**Background**
A builder of welding machines supplies small metalwork shops that make the same tubular frames week after week and can't find enough welders. It needs a four-axis Cartesian MIG/MAG welding robot with a two-station fixture table: the operator loads one station while the robot welds at the other. It will build 60 a year.

**Goals**
- Weld flat frames of six steel tubes, each 15 mm wide and 20 mm high, about 700 x 455 mm over all. With two frames side by side, the seams fill a field of 1,550 x 450 mm.
- Lift the wire end at least 300 mm above the work.
- Turn the torch through at least 360 degrees.
- Carry 5 kg at the torch.
- Travel at 450 mm/s level and 350 mm/s vertically between seams.
- Bring the wire end back within 0.2 mm.
- Hold the work between 750 and 1,050 mm above the floor.
- Screen the loading operator from direct sight of the arc.
- One stop button must cut all motion and the arc, whatever the controller does.

**Constraints**
- Supply: 230 V single phase, 2,400 W without the welding source, and shop air at 5 bar.
- The 350 A welding source stands apart. Wire comes on S300 spools to EN ISO 544 (300 mm diameter, 103 mm wide, 50.5 mm bore, 15 kg of wire).
- The standing structure fits a floor area of 2.7 x 1.8 m. Leads and moving parts may pass beyond it.
- Nothing rises above 2.5 m at any point of the travel.
- No single lift during installation exceeds 1,000 kg.
- Spatter and grinding dust are always present.
- The maker is a plate-working and machining shop. It makes no casting patterns or moulds for this machine.

# The design

**What the frames ask for**

The seams lie in one low plane, so three straight axes and one turn about the vertical are enough. Arc welding puts almost no force on the torch. The loads are weight, starts and stops.

The worst weight case is the arm fully forward with the torch turned ahead of the wrist, 1,209 mm in front of the column's centre. The payload gives 5 x 9.81 x 1.209 = 59 N m. The arm (27 kg, estimated, centre about 334 mm forward) adds 88 N m, and the crank and torch about 20 N m. That makes roughly 167 N m.

**Move the torch, not the table**

A table 1,760 mm long that slides 1,700 mm sweeps 3,460 mm, and the operator would have to load a station that keeps moving. A gantry with a rail on each side of the table puts one rail where the operator loads. I choose a column that runs along a bed behind the table and carries a forward arm.

The arm's slider is fixed to the column's saddle and the arm's body travels. A fixed beam would always hang over the fixtures. The price is space behind: with the arm drawn back, its motor stands about 690 mm beyond the pedestal. Safety scanners must trip the stop circuit when anyone is in the arm's way there or at the station where the arm works, and at either station while it crosses. Safety switches along the bed, not the controller, must tell them where it is.

Robot and table together are about 1,080 kg, too much for one lift. They are therefore two frames, joined by two bolted ties near the floor so that the fixtures keep their place.

**A straight bed from a welded box**

The pedestal is 5 mm S235 plate over square tube, laser-cut, sawn and welded. Welding pulls it out of true, and machining its whole 2,400 x 600 mm top would be slow. Only five 40 x 460 mm seat bars are faced, in one plane, standing 1 mm above the walls. A plate ground to 19.5 mm lies on them.

Ten pads, ground together to 55.5 mm, lift the two 25 mm rails so that the carriage clears the screw. The rear rail lies against shoulders on dowelled pads. The carriage sets the front rail parallel.

**Driving 1,700 mm with a screw**

A rack needs a reducer, and its tooth play would show at the wire. A ball screw avoids that but can whirl. With 25 mm lead, 450 mm/s is 1,080 rpm. A 32 mm screw (27.5 mm root assumed, about 1,770 mm free, one end clamped) whirls near 1,660 rpm, so 80 percent allows 1,330. A 25 mm screw scales to about 1,300 rpm and allows only 1,040. So it is 32 x 25, run at up to 500 mm/s.

The 750 W motor gives 2π x 2.39 / 0.025 x 0.9 = 540 N, and 1,620 N at peak. The hardest case is stopping from 500 mm/s in the 20 mm after a limit switch, at 6.25 m/s². The moving 93 kg, plus screw and rotor equal to about 114 kg, need 1,290 N. The load's inertia is about ten times the rotor's, so this axis needs patient tuning.

**Column and arm from one set of parts**

Both are enclosed modules in extruded 6063, 130 mm wide, with 15 mm rails and 20 mm screws. They share slider, bearing housing and idle block, milled from 6061, and a laser-cut bearing cap. Sixty machines use about 46 m of column section and 65 m of arm section. The rail seats are milled after extrusion.

- **Z:** it lifts about 41 kg, or 402 N. A 10 mm lead and 750 W give 1,350 N. The load turns the screw back with 0.64 N m, so this motor has a brake.
- **Y:** a 20 mm lead and 400 W give 355 N. The arm stays level, so there is no brake.
- **Guides:** 167 N m over blocks 62 mm apart is 2,700 N, or 1,350 N for each of two blocks. Stopping from 400 mm/s in the 3 mm after a Z limit switch adds 27 m/s² and raises this to about 5,000 N. Catalogues rate size 15 blocks above 10,000 N at rest, but the friction of the four M4 screws in each may not hold 5,000 N sideways. That has to be worked out before release; if they slip, the slider needs shoulders beside the blocks.

The payload hangs 211 mm to one side of the wrist and twists the arm by about 10 N m. Its extrusion therefore has closed chambers along the back.

**Keep the wire end on the turning axis**

On a straight bracket, every turn of the torch would swing the wire away and the other axes would have to chase it. Here a crank carries the torch 211 mm out, and the swan neck leads back in. The contact tip ends 18 mm from the axis, and with 20 mm of free wire the wire end lies almost on it. The reducer's 3 arcmin of play moves the tip by 18 x 0.00087 = 0.016 mm; at 211 mm it would be 0.18 mm.

The 200 W motor and 20:1 reducer give 12 N m. Bringing 5 kg at 211 mm, with the crank, to 180 degrees/s in 0.2 s takes about 4 N m.

**Holding thin tube without bending it**

Each tube lies in notches 15.3 mm wide and 7 mm deep, or 28 mm in the two high locators, under swing clamps that pull with 190 N at 5 bar. The clamps have 2.5 mm of stroke left when the acetal pad touches. Eight small cylinders lift the frames by 10 mm, out of the low notches.

Locators are laser-cut from 20 mm plate, with notch and foot milled. Notch, foot and the seat below stay bare, because the welding current returns through them.

**Wire, cables and air**

The feeder rides on the arm's rear, so the torch cable doesn't have to take up 800 mm of travel. Insulators keep feeder and torch off the frame. The spool hangs on the pedestal's end wall, on a braked hub.

Motor leads run uncut, those of Y and R through all three drag chains. Drives and controls sit inside the pedestal behind two doors with filtered fans. Motors, drives, guides, screws, reducer, torch, feeder, valves and cylinders are bought.

Each station has a stop button, and either one works a two-channel safety relay. Its contacts drop the power to drives and feeder, vent the air, release every relay on the board so that the Z brake closes, and open the arc start.

**Assembly and service**

1. Weld the frames, face the seat bars and paint.
2. Fit bed plate, rails, screw and carriage.
3. Build both modules on the bench, then fit column, X chain, bed cover and arm.
4. Fit the other two chains, controls and wire supply.
5. Bolt the finished table to the ties.

The rear lids come off separately, and holes in the modules' side walls admit a grease gun.

**Check against the brief**

- **Field:** met for reach. The wrist covers x from -845 to 855 and y from 92 to 892. The outer tubes lie at -792, 757, 130 and 570. Whether the torch gets past the clamps to every seam must still be tried on the model.
- **Lift:** met, 393 mm above the tubes.
- **Turn:** to be tested. The drive turns 400 degrees, but near the position under the arm the torch's rubber boot and cable must bend aside, so programs should go round the other way. A longer crank hub must lower the torch until its cable clears the arm; the lift has 93 mm to spare.
- **Payload:** to be tested. The drives have the force, but the reducer's output bearings take about 13 N m of tilt at rest and nearly 50 N m in the hardest vertical stop. The reducer's tilt rating must cover that, or the crank hub needs a bearing of its own.
- **Speed:** met by calculation, 500 mm/s level and 400 mm/s vertical.
- **Repeatability:** to be tested.
- **Work height:** met, 905 to 925 mm.
- **Arc screen:** missed in part. The shield is 460 mm wide so that the torch can cross behind it. From the outer front corner, the line to an operator 300 mm in front of the other station passes about 140 mm ahead of the shield. From the outer rear corner, eyes more than about 1.6 m above the floor see over its top. The operator needs a curtain or a helmet. The shield must reach higher and, past the button tray, further forward, to a size worked out for every seam and standing place and tried against the torch's paths. It will then cut the right station off from the left one's stop button, so that side has its own.
- **Stop:** the circuit cuts power and arc whatever the controller does. X, Y and R have no brakes and would coast, at worst into their buffers or the cable's limit, so their drives short the motor windings when power drops. How far the axes run on is to be tested. One contactor feeds drives and feeder, and if it welds shut they stay live. A second one must go in series, with the safety relay watching both.
- **Power:** met by calculation. At top speed the motors of X, Z, Y and R turn at 1,200, 2,400, 1,500 and 600 rpm, not at their rated 3,000. At rated torque they then give 300 + 601 + 199 + 40 = 1,140 W. With 24 V loads of 218 W that makes 1,358 W and leaves 1,042 W for losses. Starts at peak torque pull more, but for less than 0.1 s.
- **Air, source and spool:** met. At 5 bar a clamp pulls 190 N and a lifting cylinder pushes 400 N; torch and welding plugs are rated 350 and 400 A; the 50 mm hub takes the 50.5 mm bore and the 103 mm width.
- **Floor and height:** met, 2.40 x 1.59 m and 2.19 m with the feeder at the top. The larger shield may stand out at most 210 mm beyond the button tray.
- **Lifts:** met on estimate, 750 and 330 kg.
- **Spatter and dust:** covers and wipers are fitted; to be tested.
- **Volume and tooling:** tooling is met, with no patterns or moulds; the three extruded sections need dies at their supplier. Whether the shop has the hours for five machines a month is to be worked out.

Not all of the travel is free: low down, with the arm drawn back, the torch would meet the bed cover. Taught paths must respect that.

**What is still to come**

The larger shield, the scanners with their switches along the bed, the second contactor and the longer hub aren't yet in the model that follows. Shield, scanners, contactor and the check of the guide blocks' screws hold up its release. The scanners' fields have to be worked out from how far the axes run on after a stop. The hub can be settled on the first machine.

design.py (build123d, millimetres) builds the pieces and their assembly, and ends with product, the parts list, where each made piece names the folder of its shop programs. Its other words: bodies: what moves as one, the first standing still; joins: how the copies of a body hold; joints: a tree, each at 0 in the pose drawn; flexible: thin and springy; loops: pins that close a linkage; couples: gears, screws, belts and cables; springs: their two ends; cables: drawn only; order: each copy with the way it comes from, and how far; show: about six seconds of the product at work; yearly: how many are made in a year; spec: the ratings, loads, sizes and flows of such a product; drives: what moves each axis; tools: tool points with their payload; unit: two parts of one bought reducer or screw. Part 1 of 6:

FILE: design.py
"""Four-axis Cartesian MIG/MAG welding robot (X, Z, Y, R) with a two-station fixture table."""

import math
from collections import defaultdict, namedtuple
from functools import cache

from build123d import *


UP, DOWN, RIGHT, LEFT, BACK, FRONT = (0, 0, 1), (0, 0, -1), (1, 0, 0), (-1, 0, 0), (0, 1, 0), (0, -1, 0)
SIDES = (-1, 1)
ON_BASE = (Align.CENTER, Align.CENTER, Align.MIN)

# Metric screws: pitch, tap drill, clearance hole (ISO 273), counterbore, and heads
PITCH = {3: 0.5, 4: 0.7, 5: 0.8, 6: 1, 8: 1.25, 10: 1.5, 12: 1.75, 16: 2}
TAP_DRILL = {3: 2.5, 4: 3.3, 5: 4.2, 6: 5, 8: 6.8, 10: 8.5, 12: 10.2, 16: 14}
CLEAR = {3: 3.4, 4: 4.5, 5: 5.5, 6: 6.6, 8: 9, 10: 11, 12: 13.5}
COUNTERBORE = {3: 6.5, 4: 8, 5: 10, 6: 11, 8: 15, 10: 18}
CAP_HEAD = {3: (5.5, 2.5), 4: (7, 3), 5: (8.5, 4), 6: (10, 5), 8: (13, 6), 10: (16, 8), 12: (18, 10)}  # ISO 4762: diameter, key
BUTTON_HEAD = {3: (5.7, 1.65, 2), 4: (7.6, 2.2, 2.5), 5: (9.5, 2.75, 3), 6: (10.5, 3.3, 4)}  # ISO 7380: diameter, height, key
DOWEL, DOWEL_L, DOWEL_DEEP = 6, 20, 13  # ISO 2338; half of it stands in each piece
RIVET_NUT, RIVET_SINK = {6: (9, 18, 6.5), 8: (11, 20, 8)}, 1.5  # hole, length, thread; the countersunk head is flush with the face that is bolted on
LEAD_IN = 0.5

# Legs, feet and floor brackets, alike on both frames
LEG, TUBE_WALL, TUBE_R = 70, 4, 5
FOOT_PLATE, FOOT_PLATE_T, FOOT_TOP = 86, 12, 80
FOOT_D, FOOT_STUD, FOOT_H, FOOT_NUT, FOOT_WASHER = 80, 16, 125, (16, 24, 14.8), (17, 30, 3)
SILL_Z, SILL_H, RAIL_W = 178, 60, 40
BOLT_Z = SILL_Z + SILL_H / 2
ANCHOR_W, ANCHOR_H, ANCHOR_T, ANCHOR_TOE = 60, 245, 12, 52
ANCHOR_INSET, ANCHOR_BOLTS, ANCHOR_SLOT, ANCHOR_HOLE = 109, (-15, 15), 24, 14
ANCHOR_Z = SILL_Z + SILL_H - RAIL_W / 2

# Table
TABLE_L, TABLE_W, TABLE_H, DECK_T = 1760, 700, 800, 3
FRAME_TOP = TABLE_H - DECK_T
TOP_RAIL_Z = FRAME_TOP - LEG / 2
SPAN_X, SPAN_Y = TABLE_L - 2 * LEG, TABLE_W - 2 * LEG
BAY_H = FRAME_TOP - LEG - SILL_Z - SILL_H
BAY_Z = SILL_Z + SILL_H + BAY_H / 2
BAY_W = (SPAN_X - SILL_H) / 2
BAY_X = (SILL_H + BAY_W) / 2
PANEL_T, PANEL_GAP, PANEL_R, SKIN_T = 2, 2, 8, 3
PANEL_SCREWS_X, PANEL_SCREW_INSET = (-362, 0, 362), 30
STRIP_W, STRIP_T = 45, 6
TABLE_EARTH_AT, EARTH_STUD_L = (684, 98), 10

# Fixtures
STATION_X, STATION_Y = 495, 355
FIXTURE_L, FIXTURE_W, FIXTURE_T = 740, 680, 15
FIXTURE_TOP = TABLE_H + FIXTURE_T
FIXTURE_BOLT_X, FIXTURE_BOLTS_Y = 350, (182, 606)
FIXTURE_DOWEL_Y = 370
DECK_WINDOW = (628, 618)
TUBE_HOLE, AIR_TUBE = 32, 8
RETURN_STUD_Y = 672  # welding return lead
RISER, RISER_FOOT, EAR_T, EAR_BOLT = 40, 65, 8, 26
RISER_LOW, RISER_HIGH = 44, 54
LOCATOR_W, LOCATOR_T, LOCATOR_LOW, LOCATOR_HIGH, NOTCH_FLOOR = 36, 20, 97, 118, 90
WORK_W, WORK_H = 15, 20  # the tube of the welded frames
NOTCH_W, NOTCH_LEAD, LOCATOR_DOWEL, END_WALL, END_RELIEF = WORK_W + 0.3, 2, 11, 6, 5
CLAMP_FLANGE, CLAMP_BARREL, CLAMP_H, CLAMP_BOLT, CLAMP_PORTS = 22, 34, 66, 15, (11, 48)
CLAMP_BORE, CLAMP_ROD, CLAMP_ROD_OUT, CLAMP_SWING, CLAMP_FORCE = 25, 12, 35, 90, 190  # N at 5 bar
CLAMP_STROKES = {RISER_LOW: 19.5, RISER_HIGH: 29.5}  # 9.5 while the arm swings, then 10 or 20 straight down
CLAMP_ARM_W, CLAMP_ARM_H, CLAMP_REACH, FITTING_OUT = 16, 14, 36, 33
PAD_L, PAD_W, PAD_H, PAD_GROOVE = 34, 30, 18, (CLAMP_ARM_W + 0.2, 2)
EJECTOR, EJECTOR_H, EJECTOR_BOLT, EJECTOR_ROD_OUT, EJECTOR_STROKE, EJECTOR_PORTS = 47, 54, 16.25, 7, 10, (8, 46)  # ISO 21287, bore 32
EJECTOR_CAP_D, EJECTOR_CAP_H, EJECTOR_CAP_SINK = 24, 29, 19
# A frame is six tubes. Front and rear tube lie against end stops, two side tubes between them, a cross tube between those, and a stay from it to the front.
# Each lies in two notches or more and under a clamp
FRONT_TUBE, CROSS_TUBE, REAR_TUBE = 130, 463, 570
LEFT_TUBE, STAY, RIGHT_TUBE, END_STOP_X = {-1: -792, 1: 201}, {-1: -442, 1: 398}, {-1: -232, 1: 757}, {-1: -165, 1: 814}
# For the left (-1) and right (1) station. Clamps: x, y, way of the open arm, riser, way of the ports, tube hole
CLAMPS = {
    -1: [(-738, FRONT_TUBE - CLAMP_REACH, 0, RISER_LOW, 270, 0), (-335, FRONT_TUBE - CLAMP_REACH, 0, RISER_LOW, 180, 1), (LEFT_TUBE[-1] - CLAMP_REACH, 240, 270, RISER_LOW, 90, 2),
         (LEFT_TUBE[-1] - CLAMP_REACH, 428, 270, RISER_HIGH, 270, 2), (STAY[-1] - CLAMP_REACH, 288, 270, RISER_LOW, 90, 3), (-650, REAR_TUBE + CLAMP_REACH, 180, RISER_HIGH, 0, 4),
         (-310, REAR_TUBE + CLAMP_REACH, 180, RISER_HIGH, 180, 4), (RIGHT_TUBE[-1] + CLAMP_REACH, 310, 90, RISER_LOW, 90, 5), (-400, CROSS_TUBE + CLAMP_REACH, 180, RISER_LOW, 180, 3)],
    1: [(243, FRONT_TUBE - CLAMP_REACH, 0, RISER_LOW, 270, 0), (644, FRONT_TUBE - CLAMP_REACH, 0, RISER_LOW, 270, 1), (LEFT_TUBE[1] - CLAMP_REACH, 255, 270, RISER_LOW, 90, 2),
        (LEFT_TUBE[1] - CLAMP_REACH, 435, 270, RISER_HIGH, 270, 2), (STAY[1] - CLAMP_REACH, 296, 270, RISER_LOW, 90, 3), (285, REAR_TUBE + CLAMP_REACH, 180, RISER_HIGH, 0, 4),
        (359, CROSS_TUBE + CLAMP_REACH, 180, RISER_LOW, 0, 3), (678, REAR_TUBE + CLAMP_REACH, 180, RISER_HIGH, 90, 6), (RIGHT_TUBE[1] + CLAMP_REACH, 310, 90, RISER_LOW, 90, 5),
        (RIGHT_TUBE[1] + CLAMP_REACH, 498, 90, RISER_LOW, 270, 5)],
}
# Ejectors: x, y, way of the ports
EJECTORS = {
    -1: [(LEFT_TUBE[-1], FRONT_TUBE, 270, 0), (RIGHT_TUBE[-1], FRONT_TUBE, 270, 1), (RIGHT_TUBE[-1], REAR_TUBE, 270, 5), (LEFT_TUBE[-1], REAR_TUBE, 90, 6)],
    1: [(LEFT_TUBE[1], 155, 270, 0), (RIGHT_TUBE[1], FRONT_TUBE, 270, 1), (RIGHT_TUBE[1], REAR_TUBE, 90, 6), (LEFT_TUBE[1], REAR_TUBE, 90, 4)],
}
TUBE_HOLES = {
    -1: [(-640, 60), (-440, 60), (-735, 335), (-540, 390), (-550, 635), (-290, 390), (-715, 642)],
    1: [(420, 60), (785, 60), (258, 345), (490, 330), (445, 638), (715, 410), (600, 640)],
}
# Locators: x, y, way of the tube that lies in the notch, kind
LOCATORS = {
    -1: [(-845, FRONT_TUBE, 0, "Low"), (-668, FRONT_TUBE, 0, "High"), (-540, FRONT_TUBE, 0, "Low"), (LEFT_TUBE[-1], 205, 90, "Low"), (LEFT_TUBE[-1], 510, 90, "Low"),
         (-605, CROSS_TUBE, 0, "High"), (STAY[-1], 250, 90, "Low"),
         (STAY[-1], 400, 90, "Low"), (-340, CROSS_TUBE, 0, "Low"), *[(RIGHT_TUBE[-1], y, 90, "Low") for y in (230, 430)], *[(x, REAR_TUBE, 0, "Low") for x in (-700, -488, -376)],
         *[(END_STOP_X[-1], y, 0, "Stop") for y in (FRONT_TUBE, REAR_TUBE)]],
    1: [*[(x, FRONT_TUBE, 0, "Low") for x in (378, 482, 690)], *[(x, REAR_TUBE, 0, "Low") for x in (252, 395, 502, 614, 712)], *[(x, CROSS_TUBE, 0, "Low") for x in (315, 538)],
        *[(LEFT_TUBE[1], y, 90, "Low") for y in (222, 402, 510)], *[(STAY[1], y, 90, "Low") for y in (223, 330)], *[(RIGHT_TUBE[1], y, 90, "Low") for y in (272, 532)],
        *[(END_STOP_X[1], y, 0, "Stop") for y in (FRONT_TUBE, REAR_TUBE)]],
}

# Air supply: the service unit behind the table, the valves inside it
SHELF_L, SHELF_W, SHELF_T = 700, TABLE_W - 2 * RAIL_W, 4
SHELF_TOP = SILL_Z + SILL_H - TUBE_R
VALVE_BOLTS, COIL_X = [(-11, -13), (11, -13)], 62
MANIFOLD_PITCH, MANIFOLD_ROW, MANIFOLD_END = 17, 11, 28
Circuit = namedtuple("Circuit", "manifold station users x valve_y manifold_y")
CIRCUITS = [Circuit(f"{name} clamp manifold", side, CLAMPS[side], side * 115, -130, 110) for name, side in zip(("Left", "Right"), SIDES)]
CIRCUITS += [Circuit("Ejector manifold", side, EJECTORS[side], side * 215, -50, 110) for side in SIDES]
DUMP_VALVE_AT, DUMP_VALVE_BOLTS, DUMP_VALVE_OUTLETS = (-315, -255), [(-18, 34), (18, -34)], [(40, y, z) for z in (50, 30) for y in (-12, 12)]
REGULATOR_X, REGULATOR_BOLTS, REGULATOR_PORTS = -700, (-28, 28), [(x, 29, -40) for x in (-80, 40)]
PRESSURE_SWITCH_L, PRESSURE_PORT = 52, (10, 8)  # M10 x 1

# Arc shield
SHIELD_TUBE, SHIELD_WALL, SHIELD_Y, SHIELD_W, SHIELD_TOP, SHIELD_SILL, SHIELD_SHEET = 30, 2, 235, 460, 1355, 905, 2
SHIELD_FOOT, SHIELD_FOOT_T, SHIELD_BOLT = 72, 6, 26
SHIELD_POSTS_Y = [SHIELD_Y + side * (SHIELD_W - SHIELD_TUBE) / 2 for side in SIDES]

# Button boxes
TRAY_X, TRAY_L, TRAY_TOP, TRAY_DROP, TRAY_OUT, TRAY_T, TRAY_BOLTS = -20, 424, 797, 65, 75, 4, (-140, 0, 140)
TRAY_CABLE_X, TRAY_CABLE_HOLE = 72, 10
BOX_W, BOX_BASE_H, BOX_LID_H, BOX_WALL, BOX_Y = 70, 35, 36, 2.5, -40
BUTTON_PITCH, BUTTON_HOLE, BOX_CABLE_HOLE = 43, 22.3, 12  # IEC 60947-5-1
ButtonBox = namedtuple("ButtonBox", "x length buttons bolt")
BOXES = [ButtonBox(side * 106, 211, 4, 85) for side in SIDES]  # one for each station, with its own stop button

# Pedestal and bed; their left end mirrors the right one
BED_X, BED_Y, BED_L, BED_W = 190, 1180, 2400, 600
BED_FRONT, BED_BACK = BED_Y - BED_W / 2, BED_Y + BED_W / 2
PEDESTAL_L, PEDESTAL_TOP, KNEE_Z, WING_Z, WALL = 1760, 995, 716, 930, 5
WING_L = (BED_L - PEDESTAL_L) / 2
WING_SLOPE = math.atan2(WING_Z - KNEE_Z, WING_L)
INNER_W = BED_W - 2 * WALL
BEAM, BEAM_L, RIBS_X = 60, 2340, (-1040, -520, 0, 520, 1040)
SEAT_BAR, SEAT_BAR_TOP = (40, 460, 12), PEDESTAL_TOP + 1  # faced after welding, they alone carry the bed; the joint round it is caulked
BED_T = 19.5  # 20 plate, ground on both faces
BED_TOP = SEAT_BAR_TOP + BED_T
BED_BOLTS_Y = (-200, -110, 200)
DOOR_X, DOOR_Z, DOOR_OPENING, DOOR_LAP = 420, 540, (700, 480), 24
DOOR_BOLTS = [(x, side * (DOOR_OPENING[1] + DOOR_LAP) / 2) for x in (-340, 0, 340) for side in SIDES]
FAN, FAN_T, FAN_BOLT, FAN_Z, FAN_FILTER_T, VENT_SLOT, VENT_PITCH = 120, 38, 52.5, 130, 10, (84, 6), 12
SWITCH_Z, SWITCH_BOLT, GLANDS_Z = 700, 24, (480, 400, 320)
FLOOR_HOLE, FLOOR_HOLE_Y, UNDER_Z, PLUGS_Y = 50, 1030, 166, 1690  # leads run under the pedestal to plugs behind it
MAINS_PLUG, WELDING_PLUG, CONTROL_PLUG, HOSE_COUPLING = (55, 125), (32, 95), (24, 55), (20, 60)
TIES_X, TIE_FLANGE, TIE_FLANGE_H, TIE_FLANGE_T = (-560, 830), 128, 68, 8  # the left tie
TIE_BOLTS_BED, TIE_BOLTS_TABLE = (-46, 46), (-78, -42)

# Controls inside the pedestal
GEAR_PLATE, GEAR_PLATE_T, GEAR_BOLT_X, GEAR_BOLT_Y, BEARER_W, BEARER_T = (640, 430), 4, 300, 195, 30, 12
DRIVES_AT, DRIVE_H, DRIVE_BOLTS = [(-220, 70), (-130, 70), (-40, 70), (50, 70)], 160, [(0, -88), (0, 88)]
FILTER_AT, FILTER_BOLTS = (200, 80), [(0, -52), (0, 52)]
CONTROLLER_AT, CONTROLLER_BOLTS = (-150, 90), [(-108, 0), (108, 0)]
SUPPLY_AT, SUPPLY, SUPPLY_BOLTS = (150, 100), (215, 115, 30), [(sx * 75, sy * 25) for sx in SIDES for sy in SIDES]
BOARD_AT, BOARD, BOARD_T, BOARD_HOLE, BOARD_LIFT = (-150, -110), (130, 84), 1.6, 3.2, 10
BOARD_BOLTS = [(sx * (BOARD[0] / 2 - 5), sy * (BOARD[1] / 2 - 5)) for sx in SIDES for sy in SIDES]
LARGE_DRIVE, SMALL_DRIVE, FILTER, CONTROLLER = (55, 173), (45, 150), (60, 86, 40), (198, 120, 40)
CONTACTOR, BREAKER, TERMINALS, SAFETY_RELAY, FEED_CONTROLLER = (45, 77, 86), (36, 80, 72), (60, 50, 47), (22.5, 99, 110), (22.5, 99, 110)
SMALL_BREAKER = (18, 80, 72)
BOARD_SUPPLY, BOARD_INPUTS, BOARD_BRAKE_INPUT, BOARD_OUTPUTS_X, BOARD_OUTPUTS_Y = (44, 35), (-14, 35), (-44, 35), (-42, -14, 14, 42), -35
DRIVE_PLUGS, EARTH_AT, FRAME_EARTH_AT = {"mains": -55, "motor": -15, "encoder": 25, "bus": 60}, (60, -190), (250, 60)
DIN_AT, DIN_L, DIN_BOLTS = (140, -120), 250, [(-115, 0), (115, 0)]  # EN 60715 top hat, 35 x 7.5

# Bed cover
GUARD_TOP, GUARD_T, GUARD_CUT = 1172, 2, (185, 78)
GUARD_H = GUARD_TOP - BED_TOP
LID_TOP, SLOT_FRONT, SLOT_BACK, LID_KNEE, LID_EAVE, LID_RISE, LID_LIP = 1150, 1010, 1175, 1346, 1092, 9, 17
LID_L, LID_T, LID_BOLTS, LID_RIBS_X, LID_RIB_Y = 1196, 3, (-500, 0, 500), (-555, -185, 185, 555), 1364
LID_SLOPE = math.atan2(LID_TOP - LID_EAVE, BED_BACK + LID_T - LID_KNEE)
LID_BOLT_Z = SEAT_BAR_TOP + 10
CLEAT, CLEAT_T, CLEAT_L, CLEAT_HOLE = 30, 3, 50, 18
CLEATS_X, END_CLEATS_Y = (-1120, -560, 0, 560, 1120), (130, 230)
# The way cover floors the slot between the lids and reaches under both. The carriage runs over it, the ball screw under it
WAY_COVER_Y, WAY_COVER_L, WAY_COVER_T, WAY_COVER_Z = (974, 1196), 2394, 3, 1104
STOOLS_X, STOOL_Y, STOOL_W, STOOL_FLANGE, STOOL_HOLE = [BED_X + 460 * (k - 2.5) for k in range(6)], 1035, 100, 30, (18, 38)

# X axis
Guide = namedtuple("Guide", "width height waist screw hole head sink top gap block_w block_l steel_l bolts deep")
GUIDE_25 = Guide(23, 22, 16.6, 6, 7, 11, 9, 40, 5.5, 48, 84, 58, 35, 8)
GUIDE_15 = Guide(15, 15, 11, 4, 4.5, 7.5, 5.3, 28, 4.3, 34, 61.4, 39.4, 26, 5)
RAIL_PITCH = 60
BallScrew = namedtuple("BallScrew", "d journal journal_l thread_l fine end end_l float_l bearing_w groove groove_w nut nut_l flange flange_t flats circle bolt angles")
SCREW_32 = BallScrew(32, 25, 65, 18, 1.5, 20, 30, 20, 15, 23.9, 1.3, 58, 71, 92, 15, 68, 74, 8, (30, 150, 210, 330))
SCREW_20 = BallScrew(20, 15, 40, 12, 1, 12, 18, 13, 9, 14.3, 1.1, 36, 51, 58, 10, 44, 47, 6, (45, 135, 225, 315))  # nut to DIN 69051 form B
Servo = namedtuple("Servo", "frame pilot circle bolt shaft shaft_l length torque")
SERVO_X, SERVO_Z = Servo(80, 70, 90, 6, 19, 35, 155, 2.39), Servo(80, 70, 90, 6, 19, 35, 195, 2.39)
SERVO_Y, SERVO_R = Servo(60, 50, 70, 5, 14, 30, 135, 1.27), Servo(60, 50, 70, 5, 14, 30, 105, 0.64)
COUPLING_X, COUPLING, PINCH_Z = (55, 60), (40, 50), 7
SERVO_FLANGE, ENCODER_L, PLUG_OUT = 8, 36, 14
X_RANGE, X_LEAD, Z_RANGE, Z_LEAD, Y_RANGE, Y_LEAD, R_RANGE, R_RATIO = (-1005, 695), 25, (-235, 265), 10, (-400, 400), 20, (-290, 110), 20
OVERRUN, BRAKING = 2, {"X": 20, "Z": 3, "Y": 7}  # from the end of the stroke to the limit sensor, and from there, at full speed, to rest before the buffer
X_RAIL_X, X_RAIL_L, X_RAILS_Y = 175, 2080, (946, 1254)
RAIL_PAD_L, RAIL_PAD_W, RAIL_PAD_H, RAIL_SHOULDER = 400, 40, 55.5, 4  # 60 bar, ground
RAIL_PAD_SINK, RAIL_PAD_BOLTS, RAIL_PAD_DOWELS = 9.5, (-150, 150), (-170, 170)
RAIL_PADS_X = [X_RAIL_X + 7 * RAIL_PITCH * k for k in range(-2, 3)]
RAIL_PADS_Y = (X_RAILS_Y[0] + 0.3, X_RAILS_Y[1])  # the rear rail lies against the shoulders of dowelled pads; the carriage sets the front one parallel
X_SCREW_Y, X_SCREW_H, X_SHOULDER, X_THREAD_L = 1170, 48, 1080, 1880
X_SCREW_Z = BED_TOP + X_SCREW_H
UNIT_W, UNIT_H, UNIT_STEP, UNIT_BOLT_Y, FIXED_L, FLOAT_L, UNIT_BEARING = 106, 80, 70, 42.5, 42, 30, 52  # BK25 and BF25
FIXED_BOLTS = [(x, side * UNIT_BOLT_Y) for x in (10, 32) for side in SIDES]
FLOAT_BOLTS = [(0, side * UNIT_BOLT_Y) for side in SIDES]
FLOAT_X = X_SHOULDER - X_THREAD_L - SCREW_32.bearing_w / 2
X_MOTOR_X, X_MOUNT_T, X_MOUNT_W, X_MOUNT_FOOT, X_MOUNT_FOOT_H, X_MOUNT_BOLT, X_MOUNT_DOWEL = 1212, 25, 84, 120, 25, 52, 36
STOP_ANGLE, STOP_T, STOP_W, STOP_BOLTS = (80, 120), 14, 50, (30, 62)  # one at each end of each rail, under the lids
BUFFER_X, BUFFER_X_D, BUFFER_X_STUD = 30, 40, 23
CARRIAGE_X, CARRIAGE_Y, CARRIAGE_L, CARRIAGE_W, CARRIAGE_T, BLOCK_SPREAD = 330, sum(X_RAILS_Y) / 2, 300, 360, 19.5, 105  # 20 plate, ground
CARRIAGE_Z = BED_TOP + RAIL_PAD_H + GUIDE_25.top
CARRIAGE_TOP = CARRIAGE_Z + CARRIAGE_T
STOPS_X = [CARRIAGE_X + end + side * (CARRIAGE_L / 2 + OVERRUN + BRAKING["X"] + BUFFER_X) for side, end in zip(SIDES, X_RANGE)]
NUT_X, NUT_HOUSING_L, NUT_HOUSING_Y, NUT_HOUSING_Z, NUT_NECK_Y = 320, 62, (-52, 58), (-39.5, 36), 29  # its neck rises behind the way cover
NUT_HOUSING_BOLTS = [(x, 44) for x in (-52, -31, -10)]
X_SENSOR_Y = X_SCREW_Y
X_SENSORS_X = [NUT_X - NUT_HOUSING_L / 2 + end + side * (NUT_HOUSING_L / 2 + OVERRUN) for side, end in zip(SIDES, X_RANGE)]
CHAIN_X_Y, CHAIN_X_W = 1320, 72
LEAD_D, THIN_LEAD = 6, 4
X_LANES = [(7 * k, LEAD_D if k < 4 else THIN_LEAD) for k in range(-4, 5)]  # place and diameter of each lead, in one layer
BED_LANES = [(-9, LEAD_D), (-2, LEAD_D), (5, THIN_LEAD), (10, THIN_LEAD)]
BED_HOLE_X, BED_HOLES_Y, BED_HOLE_W, ENTRY_T, ENTRY_BOLTS = 290, (CHAIN_X_Y, 1100), 22, 4, [(-19, 0), (19, 0)]
TOW_W, TOW_L, TOW_T, TOW_Y, TOW_BOLTS = 56, 106, 6, 1299, [(-18, -40), (18, -40)]
RELIEF_AT, RELIEF_SIZE, RELIEF_H, RELIEF_BOLTS = (420, 1208), (84, 12, 12), 4, [(-37, 0), (37, 0)]

# Linear modules of Z and Y: x runs from the fixed bearing to the idle end, z from the back to the slider
MODULE_W, MODULE_WALL, MODULE_WALL_H, MODULE_FLOOR = 130, 7, 52, 10
SEAT_H, SEAT_IN, SEAT_OUT, SHOULDER_H, SEAT_STOCK, MODULE_RAIL_Y = 12, 32, 47.5, 14.5, 0.5, 40
SIDE_GROOVES, SIDE_GROOVE = (12, 28), (3, 1.5)
CHAMBER_H, CHAMBER_WALL, CHAMBER_WEB = 18, 4, 12  # closed chambers on the arm's back keep it from twisting
GREASE_HOLE, GREASE_FROM_END = 8, 130  # a grease gun reaches the nut and each guide block through the side walls
AXIS_H, HOUSING_L, IDLE_L, IDLE_T, MOTOR_PLATE_T = 33, 83, 15, 14.5, 12
IDLE_SEAT, NUT_RUN_OUT = SCREW_20.bearing_w + 0.3, 0.5
BLOCK_W, BLOCK_TOP, BLOCK_SEAT = 94.8, 67.5, 32
HOUSING_BOLTS_X, COUPLING_ROOM, BEARING_WALL, BEARING_D, BEARING_SHOULDER, BRIDGE = (-58, -13), 48, 26, 32, 27, (42, 55)
MOTOR_PLATE_BOLTS = [(sy * 41, sz * 12) for sy in SIDES for sz in SIDES]
CAP_SIZE, CAP_T, CAP_SINK, CAP_BOLTS = (45, 41), 5, 2.3, [(sy * 17, sz * 14.5) for sy in SIDES for sz in SIDES]
NIP = 0.4  # the bearings stand so far out of their seat, and the cap clamps their outer rings
BUFFER_Y, BUFFER_H, BUFFER_D, BUFFER_SHORT, BUFFER_LONG, BUFFER_STUD = 37, 51, 20, 15, 25, 10  # each gives 10 before metal meets
END_BOLTS = [(side * y, h) for side in SIDES for y, h in ((22, 3), (54, 7))]  # in the end of the arm's extrusion
END_DOWELS = [(side * 22, -11) for side in SIDES]
COVER_W, COVER_T, COVER_LIP, COVER_BOLT_Y, COVER_BOLTS_X = 104, 2.5, 63, 10, (-36, -6)
SLIDER_L, SLIDER_W, SLIDER_WAIST, SLIDER_CHANNEL, SLIDER_STEP, SLIDER_FLOOR, SLIDER_TOP = 124, 136, 114, 108, 54, 61, 76
SLIDER_BASE = SEAT_H + GUIDE_15.top
SLIDER_ENDS = (CAP_T - SLIDER_L / 2, SLIDER_L / 2)  # short at the bearing cap, which the guide blocks pass
KEEL_L, KEEL_W, SCREW_GROOVE, SLIDER_BLOCK_X, SLIDER_SEAT = 50, 44, (24, 5), 31, 55.5
WING_Y = 61
WING_BOLTS = [(sx * 32, sy * WING_Y) for sx in SIDES for sy in SIDES]
WING_DOWELS = [(0, side * WING_Y) for side in SIDES]
SLIDER_HOME = {axis: BUFFER_SHORT + BRAKING[axis] + OVERRUN - SLIDER_ENDS[0] for axis in "ZY"}
FLOOR_BOLT_Y, FLOOR_SEAT, FLOOR_DOWELS_X = 22, 3.5, (340, 605)
SENSOR_SIZE, SENSOR_H, SENSOR_BOLTS = (30, 18, 6), 29, [(-9, -2), (9, -2)]
FLAG_X, FLAG_SIZE, FLAG_T, FLAG_BOLT_H, FLAG_BOLTS, FLAG_SPACER = 16, (30, 50), 2, 66, (-8, 8), 5  # it passes 2 over the sensors' faces
Module = namedtuple("Module", "axis stroke lead servo floor_bolts slider")
MODULE_Z = Module("Z", 500, Z_LEAD, SERVO_Z, (315, 420, 525, 630), SLIDER_HOME["Z"] + Z_RANGE[1])
MODULE_Y = Module("Y", 800, Y_LEAD, SERVO_Y, (20, 80), SLIDER_HOME["Y"] + Y_RANGE[1])
SPANS = {axis: SLIDER_HOME[axis] + stroke + OVERRUN + BRAKING[axis] + BUFFER_LONG + SLIDER_ENDS[1] for axis, stroke, *_ in (MODULE_Z, MODULE_Y)}

# Column and its bracket
COLUMN_BACK, COLUMN_Y = 306, 1090
COLUMN_FRONT = COLUMN_Y - MODULE_W / 2
COLUMN_BEARING_Z = CARRIAGE_Z + IDLE_L + SPANS["Z"]
COLUMN_WINDOW = (76, 136)  # the column's foot stands in this opening of the carriage
BRACKET_H, BRACKET_TOP_W, BRACKET_FOOT_W, GUSSET_T, CLOSER_T = 363, 78, 146, 6, 4
SPINE_T, SPINE_W, GUSSET_BOLT_X, GUSSET_BOLTS_Z = 30, 90, 20, (30, 135, 240, 345)
BRACKET_Y = COLUMN_FRONT + GUSSET_T + SPINE_W / 2
BRACKET_LEAN = math.atan2(BRACKET_FOOT_W - BRACKET_TOP_W, BRACKET_H)
SOLE_L, SOLE_W, SOLE_T = 165, 156, 11  # 12 plate, faced after welding
SOLE_BOLTS = [(x, side * 66) for x in (18, 82, 146) for side in SIDES]
SOLE_DOWELS = [(50, -66), (114, 66)]
BRACKET_Z = CARRIAGE_TOP + SOLE_T
MAST_X, MAST_T, MAST_L, MAST_FLANGE, MAST_LOW, MAST_HIGH, MAST_TIP = 312, 4, 365, 75, 1272, 1410, (1290, 1352)
MAST_Y = BRACKET_Y + SPINE_W / 2 + GUSSET_T
MAST_BOLTS = [(58, 1300), (58, 1360)]
JUNCTION_SIZE, JUNCTION_Y, JUNCTION_Z, JUNCTION_BOLTS = (84, 60, 40), 1432, 1321, [(-50, 0), (50, 0)]
LEAD_TAB, LEAD_TAB_Y = (82, 44), MAST_Y + MAST_L
POWER_LEAD, GAS_HOSE, CONDUIT = 16, 8, 10
POWER_LUG, EARTH_LUG = (8, 20, 3, 16), (4, 10, 1, 6)  # stud, palm, thickness, barrel
HOSE_LANES, HOSE_CLAMP, HOSE_CLAMP_BOLTS = [(7, POWER_LEAD), (-10, GAS_HOSE)], (54, 24, 26), [(-21, 0), (21, 0)]
MAST_CLAMP_X = 262

# Saddle and arm
ARM_Z, SADDLE_T, SADDLE_H, SADDLE_FRONT, SADDLE_BACK, ARM_PLATE_BACK = 1500, 12, 140, 956, 1234, 1196
SADDLE_X = COLUMN_BACK - SLIDER_TOP
SADDLE_TONGUE = 20  # down to the slider's lower screws
SADDLE_BOLTS = [(side * 90, z) for side in SIDES for z in (-61, -27, 27, 61)]
SADDLE_DOWELS = [(side * 90, 0) for side in SIDES]
ARM_BACK_X = SADDLE_X - 2 * SADDLE_T - SLIDER_TOP
ARM_END_Y = 545
ARM_BEARING_Y = ARM_END_Y + IDLE_L + SPANS["Y"]
SENSOR_PLUG, SENSOR_PLUG_AT = (20, 46), (138, 822, 1400)
CHAIN_T, CHAIN_BOLTS = 5, [(128, -30), (128, 40)]
CHAIN_POST, CHAIN_SHELF_Z, CHAIN_SHELF_L, CHAIN_TAIL, CHAIN_TAIL_Y, CHAIN_TAIL_L = (110, 146), 186, 98, (-65, -20), 288, 72
CHAIN_FOOT, CHAIN_FOOT_Y, CHAIN_Z_X, CHAIN_Y_X, CHAIN_ARM_Y = (60, 50), 1227, 275, 157, 1102

# Drag chains: foot and head are the middles of the outer faces of their two ends. They bend at 48, 60 and 45, which is 7.5 diameters of a lead or more
CHAIN_PITCH, CHAIN_W, CHAIN_H, CHAIN_WALL, CHAIN_PIN, CHAIN_BEND, CHAIN_SCREWS = 35, 50, 22, 2, 6, 56, (-10, 10)
CHAIN_LIFT = CHAIN_H / 2 + CHAIN_WALL
Chain = namedtuple("Chain", "axis fixed moving foot head heading rising links sense pieces")
NARROW_CHAIN, WIDE_CHAIN = ("Chain link", "Chain end link", "Chain end link"), ("Wide chain link", "Wide chain end link", "Wide chain tow link")
CHAIN_X = Chain("X", "frame", "column", (200, CHAIN_X_Y, BED_TOP), (CARRIAGE_X, CHAIN_X_Y, CARRIAGE_Z + 2 * CHAIN_LIFT), LEFT, UP, 30, -1, WIDE_CHAIN)
CHAIN_Z = Chain("Z", "column", "saddle", (CHAIN_Z_X, CHAIN_FOOT_Y, MAST_HIGH - CHAIN_FOOT[1] / 2), (CHAIN_Z_X, COLUMN_Y + CHAIN_TAIL_Y - CHAIN_T, ARM_Z + sum(CHAIN_TAIL) / 2), UP, BACK, 16, 1, NARROW_CHAIN)
CHAIN_Y = Chain("Y", "arm", "saddle", (CHAIN_Y_X, CHAIN_ARM_Y, ARM_Z + MODULE_W / 2), (CHAIN_Y_X, COLUMN_Y + sum(CHAIN_POST) / 2, ARM_Z + CHAIN_SHELF_Z - CHAIN_T), FRONT, UP, 20, -1, NARROW_CHAIN)
CHAINS = (CHAIN_X, CHAIN_Z, CHAIN_Y)

# Wrist
WRIST_X, WRIST_Y, WRIST_Z, WRIST_W, WRIST_FRONT, WRIST_TOP, WRIST_T = 160, 492, 1424, 100, 455, 1695, 12
HOOD_T, HOOD_BOLTS_Z = 1.5, (30, 225)
HOOD_H, HOOD_D = WRIST_TOP - WRIST_Z - WRIST_T, ARM_END_Y - WRIST_FRONT
LOUVRE, LOUVRE_Y, LOUVRE_TOP, LOUVRE_PITCH, LOUVRES = (42, 6), 47, 240, 16, 5
WRIST_BASE_BOLTS, WRIST_BASE_DOWELS, WRIST_CABLE_HOLE, WRIST_CABLE_AT = (-38, 0, 38), (-11, 27), 24, (-30, 163)
REDUCER_D, REDUCER_L, REDUCER_PILOT, REDUCER_CIRCLE, REDUCER_SHAFT, REDUCER_SHAFT_L = 60, 95, 40, 52, 14, 38
REDUCER_COLLAR, REDUCER_PINCH_Z = 38, 82
KEY, KEY_L, KEY_DEEP = 5, 16, 3  # DIN 6885
KEYWAY_TO = REDUCER_SHAFT / 2 + KEY - KEY_DEEP + 0.3
HUB_D, HUB_H, HUB_LUG, HUB_GAP, HUB_SCREW_Z = 50, 29, 34, 2, -12
LINK_L, LINK_W, LINK_T, LINK_ANGLE, LINK_DROP, LINK_BOLT = 195, 32, 16, 42, 46, 7
LINK_DOWEL, TORCH_PIN_DEEP = 10.5, 3  # two dowels across each end of the link, and one into the torch's barrel
HOLDER_L, HOLDER_H, HOLDER_BACK, JAW_W, JAW_T, JAW_GAP, JAW_BOLT, TORCH_TILT = 66, 30, 24, 54, 22, 0.5, 21, 5
SLEEVE_D, SLEEVE_UP, SLEEVE_DOWN, SLEEVE_SLIT, TORCH_BARREL = 30, 35, 42, 2, 22
NECK_D, NECK_R, NECK_BEND, NECK_L, HEAD_L, TIP_L = 14, 65, 57, 70, 55, 50
HANDLE_D, HANDLE_KNEE, HANDLE_L, HANDLE_BEND, BOOT_FROM, BOOT_END_D, BOOT_RIBS = 36, 28, 88, 15, 12, 26, (16, 22, 28, 34)
POST_X, POST_W, POST_T, POST_LOW, POST_TOP, POST_EYE, POST_EYE_Z, POST_BOLTS_Z = 186, 40, 8, 1620, 1768, 22, 1748, (1636, 1676)

# Wire feeder and spool
FEEDER_X, FEEDER_Y, FEEDER_Z, FEEDER_BOLTS = ARM_BACK_X - CHAMBER_H, 1558, 1768, [(-70, -55), (30, -55)]
FEEDER_STUD, FEEDER_STUD_L = (122, -85, 0), 26  # the welding lead's terminal stays behind the chain bracket over the whole stroke
FEEDER_CLAMP_AT, FEEDER_CLAMP_TILT = (1570, 1530), 30
FEEDER_PLATE_T, FEEDER_PLATE_Y, FEEDER_PLATE_Z, INSULATOR_T, INSULATOR = 10, (1440, 1608), (1460, 1728), 6, (130, 30)
BUSH_D, BUSH_L, BUSH_BORE, BUSH_FLANGE, BUSH_T = 8.8, 19.5, 6.2, 18, 3.5
WIRE_H, ROLL_D, FEEDER_MOTOR_BOLTS, FEEDER_LEVER_BOLT = 34, 40, [(-26, 10), (29, 8)], (85, 50, 34)
SPOOL_D, SPOOL_W, SPOOL_BORE, SPOOL_PIN_R, SPOOL_FLANGE, SPOOL_CORE = 300, 103, 50.5, 44.5, 5, 200  # EN ISO 544 S300
SPOOL_Z, COIL_D = 527, 268
SPINDLE_D, SPINDLE_COLLAR, SPINDLE_JOURNAL, SPINDLE_L = 40, 42, 25, 80
SPINDLE_PLAY, SPINDLE_PIN, SPINDLE_THREAD_L, SPINDLE_TAP = 0.2, 12, 32, (12, 24)
SPOOL_HUB_D, SPOOL_HUB_FLANGE, SPOOL_HUB_T, SPOOL_HUB_L, SPOOL_HUB_SEAT, SPOOL_HUB_ROOM = 50, 110, 10, 128, 84, 39
SPOOL_COLLAR_D, SPOOL_COLLAR_T = 74, 14
BRAKE_SPRING_D, BRAKE_SPRING_WIRE, BRAKE_SPRING_L, BRAKE_SPRING_FREE = 18, 2, 20, 30  # 100 N as set
BRAKE_WASHER, LARGE_WASHER = (13, 37, 3), (6.4, 18, 1.6)  # ISO 7093
SPRING_WASHER, BRAKE_NUT = (13, 24, 2.5), (SPINDLE_PIN, 18, 12)  # ISO 7089, ISO 10511; the nut sets the brake
SPRING_TOP = SPINDLE_COLLAR + SPOOL_HUB_SEAT + BRAKE_WASHER[2] + BRAKE_SPRING_L
SPINDLE_END = SPINDLE_COLLAR + SPOOL_HUB_L
GUIDE_Z, GUIDE_W, GUIDE_T, GUIDE_X, GUIDE_EYE_X, GUIDE_BOLTS_X = 394, 40, 8, (990, 1228), 1200, (1012, 1048)


# ---------------------------------------------------------------- features


def facing(at, way, x_dir=None):
    """The place at a point whose z axis points that way."""
    return Location(Plane(origin=at, x_dir=x_dir or (BACK if abs(way[0]) > 0.9 else RIGHT), z_dir=way))


def on_circle(diameter, angles=(45, 135, 225, 315)):
    return [(diameter / 2 * math.cos(math.radians(a)), diameter / 2 * math.sin(math.radians(a))) for a in angles]


def at_height(points, z, about=(0, 0)):
    return [(about[0] + x, about[1] + y, z) for x, y in points]


def square(half):
    return [(sx * half, sy * half) for sx in SIDES for sy in SIDES]


def diagonal(half):
    return [(side * half, side * half) for side in SIDES]


def across(width):
    return -width / 2, width / 2


def block(xs, ys, zs, mode=Mode.ADD):
    with Locations((min(xs), min(ys), min(zs))):
        Box(abs(xs[1] - xs[0]), abs(ys[1] - ys[0]), abs(zs[1] - zs[0]), align=Align.MIN, mode=mode)


def boss(points, way, diameter, length, mode=Mode.ADD):
    with Locations(*[facing(point, way) for point in points]):
        Cylinder(diameter / 2, length, align=ON_BASE, mode=mode)


def drill(points, face, diameter, depth):
    """Holes in the face that looks that way."""
    boss(points, tuple(-v for v in face), diameter, depth, Mode.SUBTRACT)


def tap(points, face, size, depth):
    """Blind threads, drilled three pitches deeper."""
    drill(points, face, TAP_DRILL[size], depth + 3 * PITCH[size])
    drill(points, face, size, depth)


def counterbore(points, face, size, sink, depth):
    drill(points, face, CLEAR[size], depth)
    drill(points, face, COUNTERBORE[size], sink)


def rivet_holes(points, face, size, wall=TUBE_WALL):
    hole = RIVET_NUT[size][0]
    drill(points, face, hole, wall)
    with Locations(*[facing(point, tuple(-v for v in face)) for point in points]):
        Cone(hole / 2 + RIVET_SINK, hole / 2, RIVET_SINK, align=ON_BASE, mode=Mode.SUBTRACT)


def dowel_holes(points, face):
    """Blind, reamed."""
    drill(points, face, DOWEL, DOWEL_DEEP)


def seat(point, face, diameter, depth):
    """A bore that fits, with its lead-in."""
    drill([point], face, diameter, depth)
    with Locations(facing(point, tuple(-v for v in face))):
        Cone(diameter / 2 + LEAD_IN, diameter / 2, LEAD_IN, align=ON_BASE, mode=Mode.SUBTRACT)


def outline(plane, points, radius=0):
    with BuildSketch(plane) as sketch:
        turning = sum(a[0] * b[1] - a[1] * b[0] for a, b in zip(points, [*points[1:], points[0]]))
        Polygon(*(points if turning > 0 else points[::-1]), align=None)
        if radius:
            fillet(sketch.vertices(), radius)
    return sketch.sketch


def half_section(*points):
    """Radius and height of a round piece, to revolve about z."""
    return outline(Plane.XZ, points)


def hexagon(flats, z=0):
    with BuildSketch(Plane.XY.offset(z)) as sketch:
        RegularPolygon(flats / 2, 6, major_radius=False)
    return sketch.sketch


def box_section(plane, width, height, wall=TUBE_WALL, radius=TUBE_R):
    with BuildSketch(plane) as sketch:
        RectangleRounded(width, height, radius)
        RectangleRounded(width - 2 * wall, height - 2 * wall, radius - wall, mode=Mode.SUBTRACT)
    return sketch.sketch


def folded(plane, points, thickness):
    """Section of a bent sheet that lies to the left of the points, with an inside radius of one thickness."""
    line = [Vector(point) for point in points]
    normals = [Vector(a.Y - b.Y, b.X - a.X).normalized() for a, b in zip(line, line[1:])]
    pairs = list(zip([normals[0], *normals], [*normals, normals[-1]]))
    other = [point + (a + b) * (thickness / (1 + a.dot(b))) for point, (a, b) in zip(line, pairs)]
    with BuildSketch(plane) as sketch:
        Polygon(*line, *other[::-1], align=None)
        for near, far, (a, b) in list(zip(line, other, pairs))[1:-1]:
            for corner, radius in zip((far, near) if a.cross(b).Z > 0 else (near, far), (thickness, 2 * thickness)):
                fillet(sketch.vertices().sort_by_distance(corner)[0], radius)
    return sketch.sketch


def rail_holes(length):
    count = int((length - 16) // RAIL_PITCH) + 1
    return [(k - (count - 1) / 2) * RAIL_PITCH for k in range(count)]


# ---------------------------------------------------------------- feet, floor brackets and ties


def make_foot_plate():
    with BuildPart() as plate:
        with BuildSketch():
            RectangleRounded(FOOT_PLATE, FOOT_PLATE, 10)
        extrude(amount=-FOOT_PLATE_T)
        Hole(FOOT_STUD / 2)
    return plate.part


def anchor_bolts(width):
    return [side * (width / 2 - ANCHOR_INSET) + y for side in SIDES for y in ANCHOR_BOLTS]


def make_anchor_upright():
    with BuildPart() as upright:
        with BuildSketch(Plane.YZ):
            Rectangle(ANCHOR_W, ANCHOR_H, align=(Align.CENTER, Align.MIN))
            with Locations(*[(y, ANCHOR_Z) for y in ANCHOR_BOLTS]):
                SlotOverall(ANCHOR_SLOT, CLEAR[8], rotation=90, mode=Mode.SUBTRACT)
        extrude(amount=ANCHOR_T)
    return upright.part


def make_anchor_toe():
    with BuildPart() as toe:
        Box(ANCHOR_TOE, ANCHOR_W, ANCHOR_T, align=ON_BASE)
        Hole(ANCHOR_HOLE / 2)  # for an M12 floor anchor
    return toe.part


def make_tie_bar():
    with BuildPart() as bar:
        extrude(box_section(Plane.XZ, RAIL_W, SILL_H), (BED_FRONT - TABLE_W) / 2 - TIE_FLANGE_T, both=True)
    return bar.part


def tie_flange(middle, bolts):
    with BuildPart() as flange:
        with BuildSketch(Plane.XZ):
            with Locations((middle, 0)):
                RectangleRounded(TIE_FLANGE, TIE_FLANGE_H, 4)
            with Locations(*[(x, 0) for x in bolts]):
                Circle(CLEAR[8] / 2, mode=Mode.SUBTRACT)
        extrude(amount=TIE_FLANGE_T)
    return flange.part


def make_tie_rear_flange():
    return tie_flange(0, TIE_BOLTS_BED)


def make_tie_front_flange():
    return tie_flange(-32, TIE_BOLTS_TABLE)


# ---------------------------------------------------------------- table


def make_table_leg():
    with BuildPart() as leg:
        extrude(box_section(Plane.XY, LEG, LEG), FRAME_TOP - FOOT_TOP)
    return leg.part


def make_front_top_rail():
    with BuildPart() as rail:
        extrude(box_section(Plane.YZ, RAIL_W, LEG), SPAN_X / 2, both=True)
        rivet_holes([(TRAY_X + x, -RAIL_W / 2, 0) for x in TRAY_BOLTS], FRONT, 6)
        drill([(side * TRAY_CABLE_X, -RAIL_W / 2, 0) for side in SIDES], FRONT, TRAY_CABLE_HOLE, RAIL_W)
        drill([(side * SHIELD_BOLT, 0, LEG / 2) for side in SIDES], UP, RIVET_NUT[6][0], TUBE_WALL)
    return rail.part


def make_rear_top_rail():
    with BuildPart() as rail:
        extrude(box_section(Plane.YZ, RAIL_W, LEG), SPAN_X / 2, both=True)
        drill([(REGULATOR_X + x, RAIL_W / 2, 0) for x in REGULATOR_BOLTS], BACK, 4, TUBE_WALL)
    return rail.part


def make_front_sill():
    with BuildPart() as sill:
        extrude(box_section(Plane.YZ, RAIL_W, SILL_H), SPAN_X / 2, both=True)
    return sill.part


def make_rear_sill():
    with BuildPart() as sill:
        add(make_front_sill())
        rivet_holes([(tie + x, RAIL_W / 2, 0) for tie in TIES_X for x in TIE_BOLTS_TABLE], BACK, 8)
    return sill.part


def make_end_sill():
    with BuildPart() as sill:
        extrude(box_section(Plane.XZ, RAIL_W, RAIL_W), SPAN_Y / 2, both=True)
        drill([(RAIL_W / 2, y, 0) for y in anchor_bolts(TABLE_W)], RIGHT, RIVET_NUT[8][0], TUBE_WALL)
    return sill.part


def cross_rail(length, holes, size, dowels_y=()):
    with BuildPart() as rail:
        extrude(box_section(Plane.XZ, LEG, LEG), length / 2, both=True)
        drill([(x, y - TABLE_W / 2, LEG / 2) for x, y in holes], UP, RIVET_NUT[size][0], TUBE_WALL)
        for y in dowels_y:
            drill([(0, y - TABLE_W / 2, LEG / 2)], UP, DOWEL, TUBE_WALL)
    return rail.part


def make_end_top_rail():
    return cross_rail(SPAN_Y, [(0, y) for y in FIXTURE_BOLTS_Y], 8, [FIXTURE_DOWEL_Y])


def make_fixture_bearer():
    return cross_rail(TABLE_W - 2 * RAIL_W, [(0, y) for y in FIXTURE_BOLTS_Y], 8, [FIXTURE_DOWEL_Y])


def make_shield_bearer():
    return cross_rail(TABLE_W - 2 * RAIL_W, [(side * SHIELD_BOLT, SHIELD_POSTS_Y[1]) for side in SIDES], 6)


def make_mullion():
    with BuildPart() as mullion:
        extrude(box_section(Plane.XY, SILL_H, RAIL_W), BAY_H / 2, both=True)
    return mullion.part


def make_panel_strip():
    with BuildPart() as strip:
        block(across(BAY_W - 20), (0, STRIP_T), (0, STRIP_W))
        drill([(x, 0, PANEL_SCREW_INSET) for x in PANEL_SCREWS_X], FRONT, 6, STRIP_T)
    return strip.part


def panel_screws():
    return [(x, 0, side * (BAY_H / 2 - PANEL_SCREW_INSET)) for x in PANEL_SCREWS_X for side in SIDES]


def make_table_panel():
    with BuildPart() as panel:
        with BuildSketch(Plane.XZ):
            RectangleRounded(BAY_W - 2 * PANEL_GAP, BAY_H - 2 * PANEL_GAP, PANEL_R)
        extrude(amount=-PANEL_T)
        drill(panel_screws(), FRONT, CLEAR[6], PANEL_T)
    return panel.part


def make_table_end_skin():
    half = [(SPAN_Y / 2 + TUBE_R, ANCHOR_Z - RAIL_W / 2), (SPAN_Y / 2 + TUBE_R, FOOT_TOP), (TABLE_W / 2 - 2, FOOT_TOP), (TABLE_W / 2 - 2, TABLE_H)]
    with BuildPart() as skin:
        extrude(outline(Plane.YZ, half + [(-y, z) for y, z in half[::-1]]), SKIN_T)
        rivet_holes([(SKIN_T, y, ANCHOR_Z) for y in anchor_bolts(TABLE_W)], RIGHT, 8, SKIN_T)
    return skin.part


def deck_holes(ys):
    return [(station * STATION_X + side * FIXTURE_BOLT_X, y - TABLE_W / 2, DECK_T) for station in SIDES for side in SIDES for y in ys]


def make_table_deck():
    with BuildPart() as deck:
        with BuildSketch():
            RectangleRounded(TABLE_L, TABLE_W, TUBE_R)
            with Locations(*[(side * STATION_X, 0) for side in SIDES]):
                RectangleRounded(*DECK_WINDOW, 10, mode=Mode.SUBTRACT)
        extrude(amount=DECK_T)
        rivet_holes(deck_holes(FIXTURE_BOLTS_Y), UP, 8, DECK_T)
        rivet_holes([(side * SHIELD_BOLT, y - TABLE_W / 2, DECK_T) for side in SIDES for y in SHIELD_POSTS_Y], UP, 6, DECK_T)
        drill(deck_holes([FIXTURE_DOWEL_Y]), UP, DOWEL, DECK_T)
    return deck.part


def manifold_length(users):
    return (len(users) - 1) * MANIFOLD_PITCH + 2 * MANIFOLD_END


def manifold_bolts(users):
    return [(0, side * (manifold_length(users) / 2 - 9)) for side in SIDES]


def make_valve_shelf():
    with BuildPart() as shelf:
        block(across(SHELF_L), across(SHELF_W), (-SHELF_T, 0))
        for circuit in CIRCUITS:
            drill(at_height(VALVE_BOLTS, 0, (circuit.x, circuit.valve_y)), UP, 4, SHELF_T)
            drill(at_height(manifold_bolts(circuit.users), 0, (circuit.x, circuit.manifold_y)), UP, 4, SHELF_T)
        drill(at_height(DUMP_VALVE_BOLTS, 0, DUMP_VALVE_AT), UP, 4, SHELF_T)
    return shelf.part

# ---------------------------------------------------------------- fixtures


def ear_bolts(z=EAR_T):
    return [(0, side * EAR_BOLT, z) for side in SIDES]


def fixture_bolts(z):
    return [(side * FIXTURE_BOLT_X, y - STATION_Y, z) for side in SIDES for y in FIXTURE_BOLTS_Y]


def locator_dowels():
    return [(0, side * LOCATOR_DOWEL, 0) for side in SIDES]


def fixture_holes(station, users, points):
    """On the plate: that pattern under each clamp, locator or ejector."""
    return [(Location((x - station * STATION_X, y - STATION_Y, FIXTURE_T), (0, 0, turn)) * Location(point)).position for x, y, turn, *_ in users for point in points]


def fixture_dowels(z):
    return [(side * FIXTURE_BOLT_X, FIXTURE_DOWEL_Y - STATION_Y, z) for side in SIDES]


def fixture_plate(station):
    with BuildPart() as plate:
        with BuildSketch():
            RectangleRounded(FIXTURE_L, FIXTURE_W, 3)
            with Locations(*[(x - station * STATION_X, y - STATION_Y) for x, y in TUBE_HOLES[station]]):
                Circle(TUBE_HOLE / 2, mode=Mode.SUBTRACT)
        extrude(amount=FIXTURE_T)
        counterbore(fixture_bolts(FIXTURE_T), UP, 8, 9, FIXTURE_T)
        drill(fixture_holes(station, CLAMPS[station] + LOCATORS[station], ear_bolts(0)), UP, 6, FIXTURE_T)
        drill(fixture_holes(station, LOCATORS[station], locator_dowels()) + fixture_dowels(FIXTURE_T), UP, DOWEL, FIXTURE_T)
        drill(fixture_holes(station, EJECTORS[station], at_height(diagonal(EJECTOR_BOLT), 0)), UP, 5, FIXTURE_T)
        drill([(0, RETURN_STUD_Y - STATION_Y, FIXTURE_T)], UP, 8, FIXTURE_T)
    return plate.part


def make_left_fixture_plate():
    return fixture_plate(-1)


def make_right_fixture_plate():
    return fixture_plate(1)


def riser(height):
    with BuildPart() as stand:
        Box(RISER, RISER_FOOT, EAR_T, align=ON_BASE)
        Box(RISER, RISER, height, align=ON_BASE)
        drill(ear_bolts(), UP, CLEAR[6], EAR_T)
        tap(at_height(square(CLAMP_BOLT), height), UP, 4, 10)
    return stand.part


def make_low_riser():
    return riser(RISER_LOW)


def make_high_riser():
    return riser(RISER_HIGH)


def locator_blank(height, stock=0):
    """stock: what the mill takes off the foot."""
    with BuildPart() as blank:
        block(across(LOCATOR_T), across(RISER_FOOT), (-stock, EAR_T))
        block(across(LOCATOR_T), across(LOCATOR_W), (0, height))
    return blank.part


def locator(height, notch_l=LOCATOR_T):
    """The notch grips the tube's lowest part; above its lead-in the tube is free."""
    half = [(NOTCH_W / 2, NOTCH_FLOOR), (NOTCH_W / 2, LOCATOR_LOW - NOTCH_LEAD), (NOTCH_W / 2 + NOTCH_LEAD, LOCATOR_LOW), (NOTCH_W / 2 + NOTCH_LEAD, LOCATOR_HIGH)]
    with BuildPart() as post:
        add(locator_blank(height))
        extrude(outline(Plane.YZ.offset(-LOCATOR_T / 2), half + [(-y, z) for y, z in half[::-1]]), notch_l, mode=Mode.SUBTRACT)
        drill(ear_bolts(), UP, CLEAR[6], EAR_T)
        dowel_holes(locator_dowels(), DOWN)
    return post.part


def make_low_locator():
    return locator(LOCATOR_LOW)


def make_high_locator():
    return locator(LOCATOR_HIGH)


def make_stop_locator():
    """The tube's end meets the wall that closes this notch."""
    wall = LOCATOR_T / 2 - END_WALL
    with BuildPart() as post:
        add(locator(LOCATOR_LOW, LOCATOR_T - END_WALL))
        block((wall - END_RELIEF, wall), across(LOCATOR_W), (NOTCH_FLOOR, LOCATOR_LOW), Mode.SUBTRACT)  # room for the tube's corners
    return post.part


def make_clamp_pad():
    with BuildPart() as pad:
        block(across(PAD_L), across(PAD_W), (-PAD_H, PAD_GROOVE[1]))
        block(across(PAD_L), across(PAD_GROOVE[0]), (0, PAD_GROOVE[1]), Mode.SUBTRACT)  # the arm lies in this groove
        drill([(0, 0, 0)], UP, 6, PAD_H)
    return pad.part


def make_ejector_cap():
    with BuildPart() as cap:
        Cylinder(EJECTOR_CAP_D / 2, EJECTOR_CAP_H, align=ON_BASE)
        chamfer(cap.edges().sort_by(Axis.Z)[-1], 1)
        counterbore([(0, 0, EJECTOR_CAP_H)], UP, 8, EJECTOR_CAP_SINK, EJECTOR_CAP_H)
    return cap.part


# ---------------------------------------------------------------- arc shield and button tray


def shield_section(plane):
    return box_section(plane, SHIELD_TUBE, SHIELD_TUBE, SHIELD_WALL, SHIELD_WALL + 1)


def make_shield_post():
    middle = SHIELD_TOP - SHIELD_TUBE / 2 - TABLE_H - SHIELD_FOOT_T
    with BuildPart() as post:
        extrude(shield_section(Plane.XY), middle + SHIELD_TUBE)
        split(bisect_by=Plane((0, 0, middle), z_dir=(0, 1, 1)), keep=Keep.BOTTOM)
    return post.part


def make_shield_head():
    middle = (SHIELD_W - SHIELD_TUBE) / 2
    with BuildPart() as head:
        extrude(shield_section(Plane.XZ), middle + SHIELD_TUBE, both=True)
        for side in SIDES:
            split(bisect_by=Plane((0, side * middle, 0), z_dir=(0, side, -1)), keep=Keep.BOTTOM)
    return head.part


def make_shield_sill():
    with BuildPart() as sill:
        extrude(shield_section(Plane.XZ), SHIELD_W / 2 - SHIELD_TUBE, both=True)
    return sill.part


def make_shield_sheet():
    with BuildPart() as sheet:
        Box(SHIELD_SHEET, SHIELD_W - 2 * SHIELD_TUBE, SHIELD_TOP - SHIELD_SILL - 2 * SHIELD_TUBE, align=ON_BASE)
    return sheet.part


def make_shield_foot():
    with BuildPart() as foot:
        with BuildSketch():
            RectangleRounded(SHIELD_FOOT, SHIELD_TUBE + 8, 3)
            with Locations((0, 0), *[(side * SHIELD_BOLT, 0) for side in SIDES]):  # the middle hole vents the post
                Circle(CLEAR[6] / 2, mode=Mode.SUBTRACT)
        extrude(amount=SHIELD_FOOT_T)
    return foot.part


def make_button_tray():
    with BuildPart() as tray:
        extrude(folded(Plane.YZ, [(0, -TRAY_DROP), (0, 0), (-TRAY_OUT, 0)], TRAY_T), TRAY_L / 2, both=True)
        drill([(x, 0, TOP_RAIL_Z - TRAY_TOP) for x in TRAY_BOLTS], BACK, CLEAR[6], TRAY_T)
        drill([(side * TRAY_CABLE_X - TRAY_X, 0, TOP_RAIL_Z - TRAY_TOP) for side in SIDES], BACK, TRAY_CABLE_HOLE, TRAY_T)
        for box in BOXES:
            drill([(box.x + side * box.bolt, BOX_Y, 0) for side in SIDES], UP, 4, TRAY_T)
            drill([(box.x, BOX_Y, 0)], UP, BOX_CABLE_HOLE, TRAY_T)
    return tray.part


# ---------------------------------------------------------------- pedestal and bed


def wall_outline():
    half = [(PEDESTAL_L / 2, SILL_Z), (PEDESTAL_L / 2, KNEE_Z), (BED_L / 2, WING_Z), (BED_L / 2, PEDESTAL_TOP)]
    return outline(Plane.XZ, half + [(-x, z) for x, z in half[::-1]])


def make_front_wall():
    with BuildPart() as wall:
        extrude(wall_outline(), WALL, dir=BACK)
        rivet_holes([(tie + x - BED_X, 0, BOLT_Z) for tie in TIES_X for x in TIE_BOLTS_BED], FRONT, 8, WALL)
    return wall.part
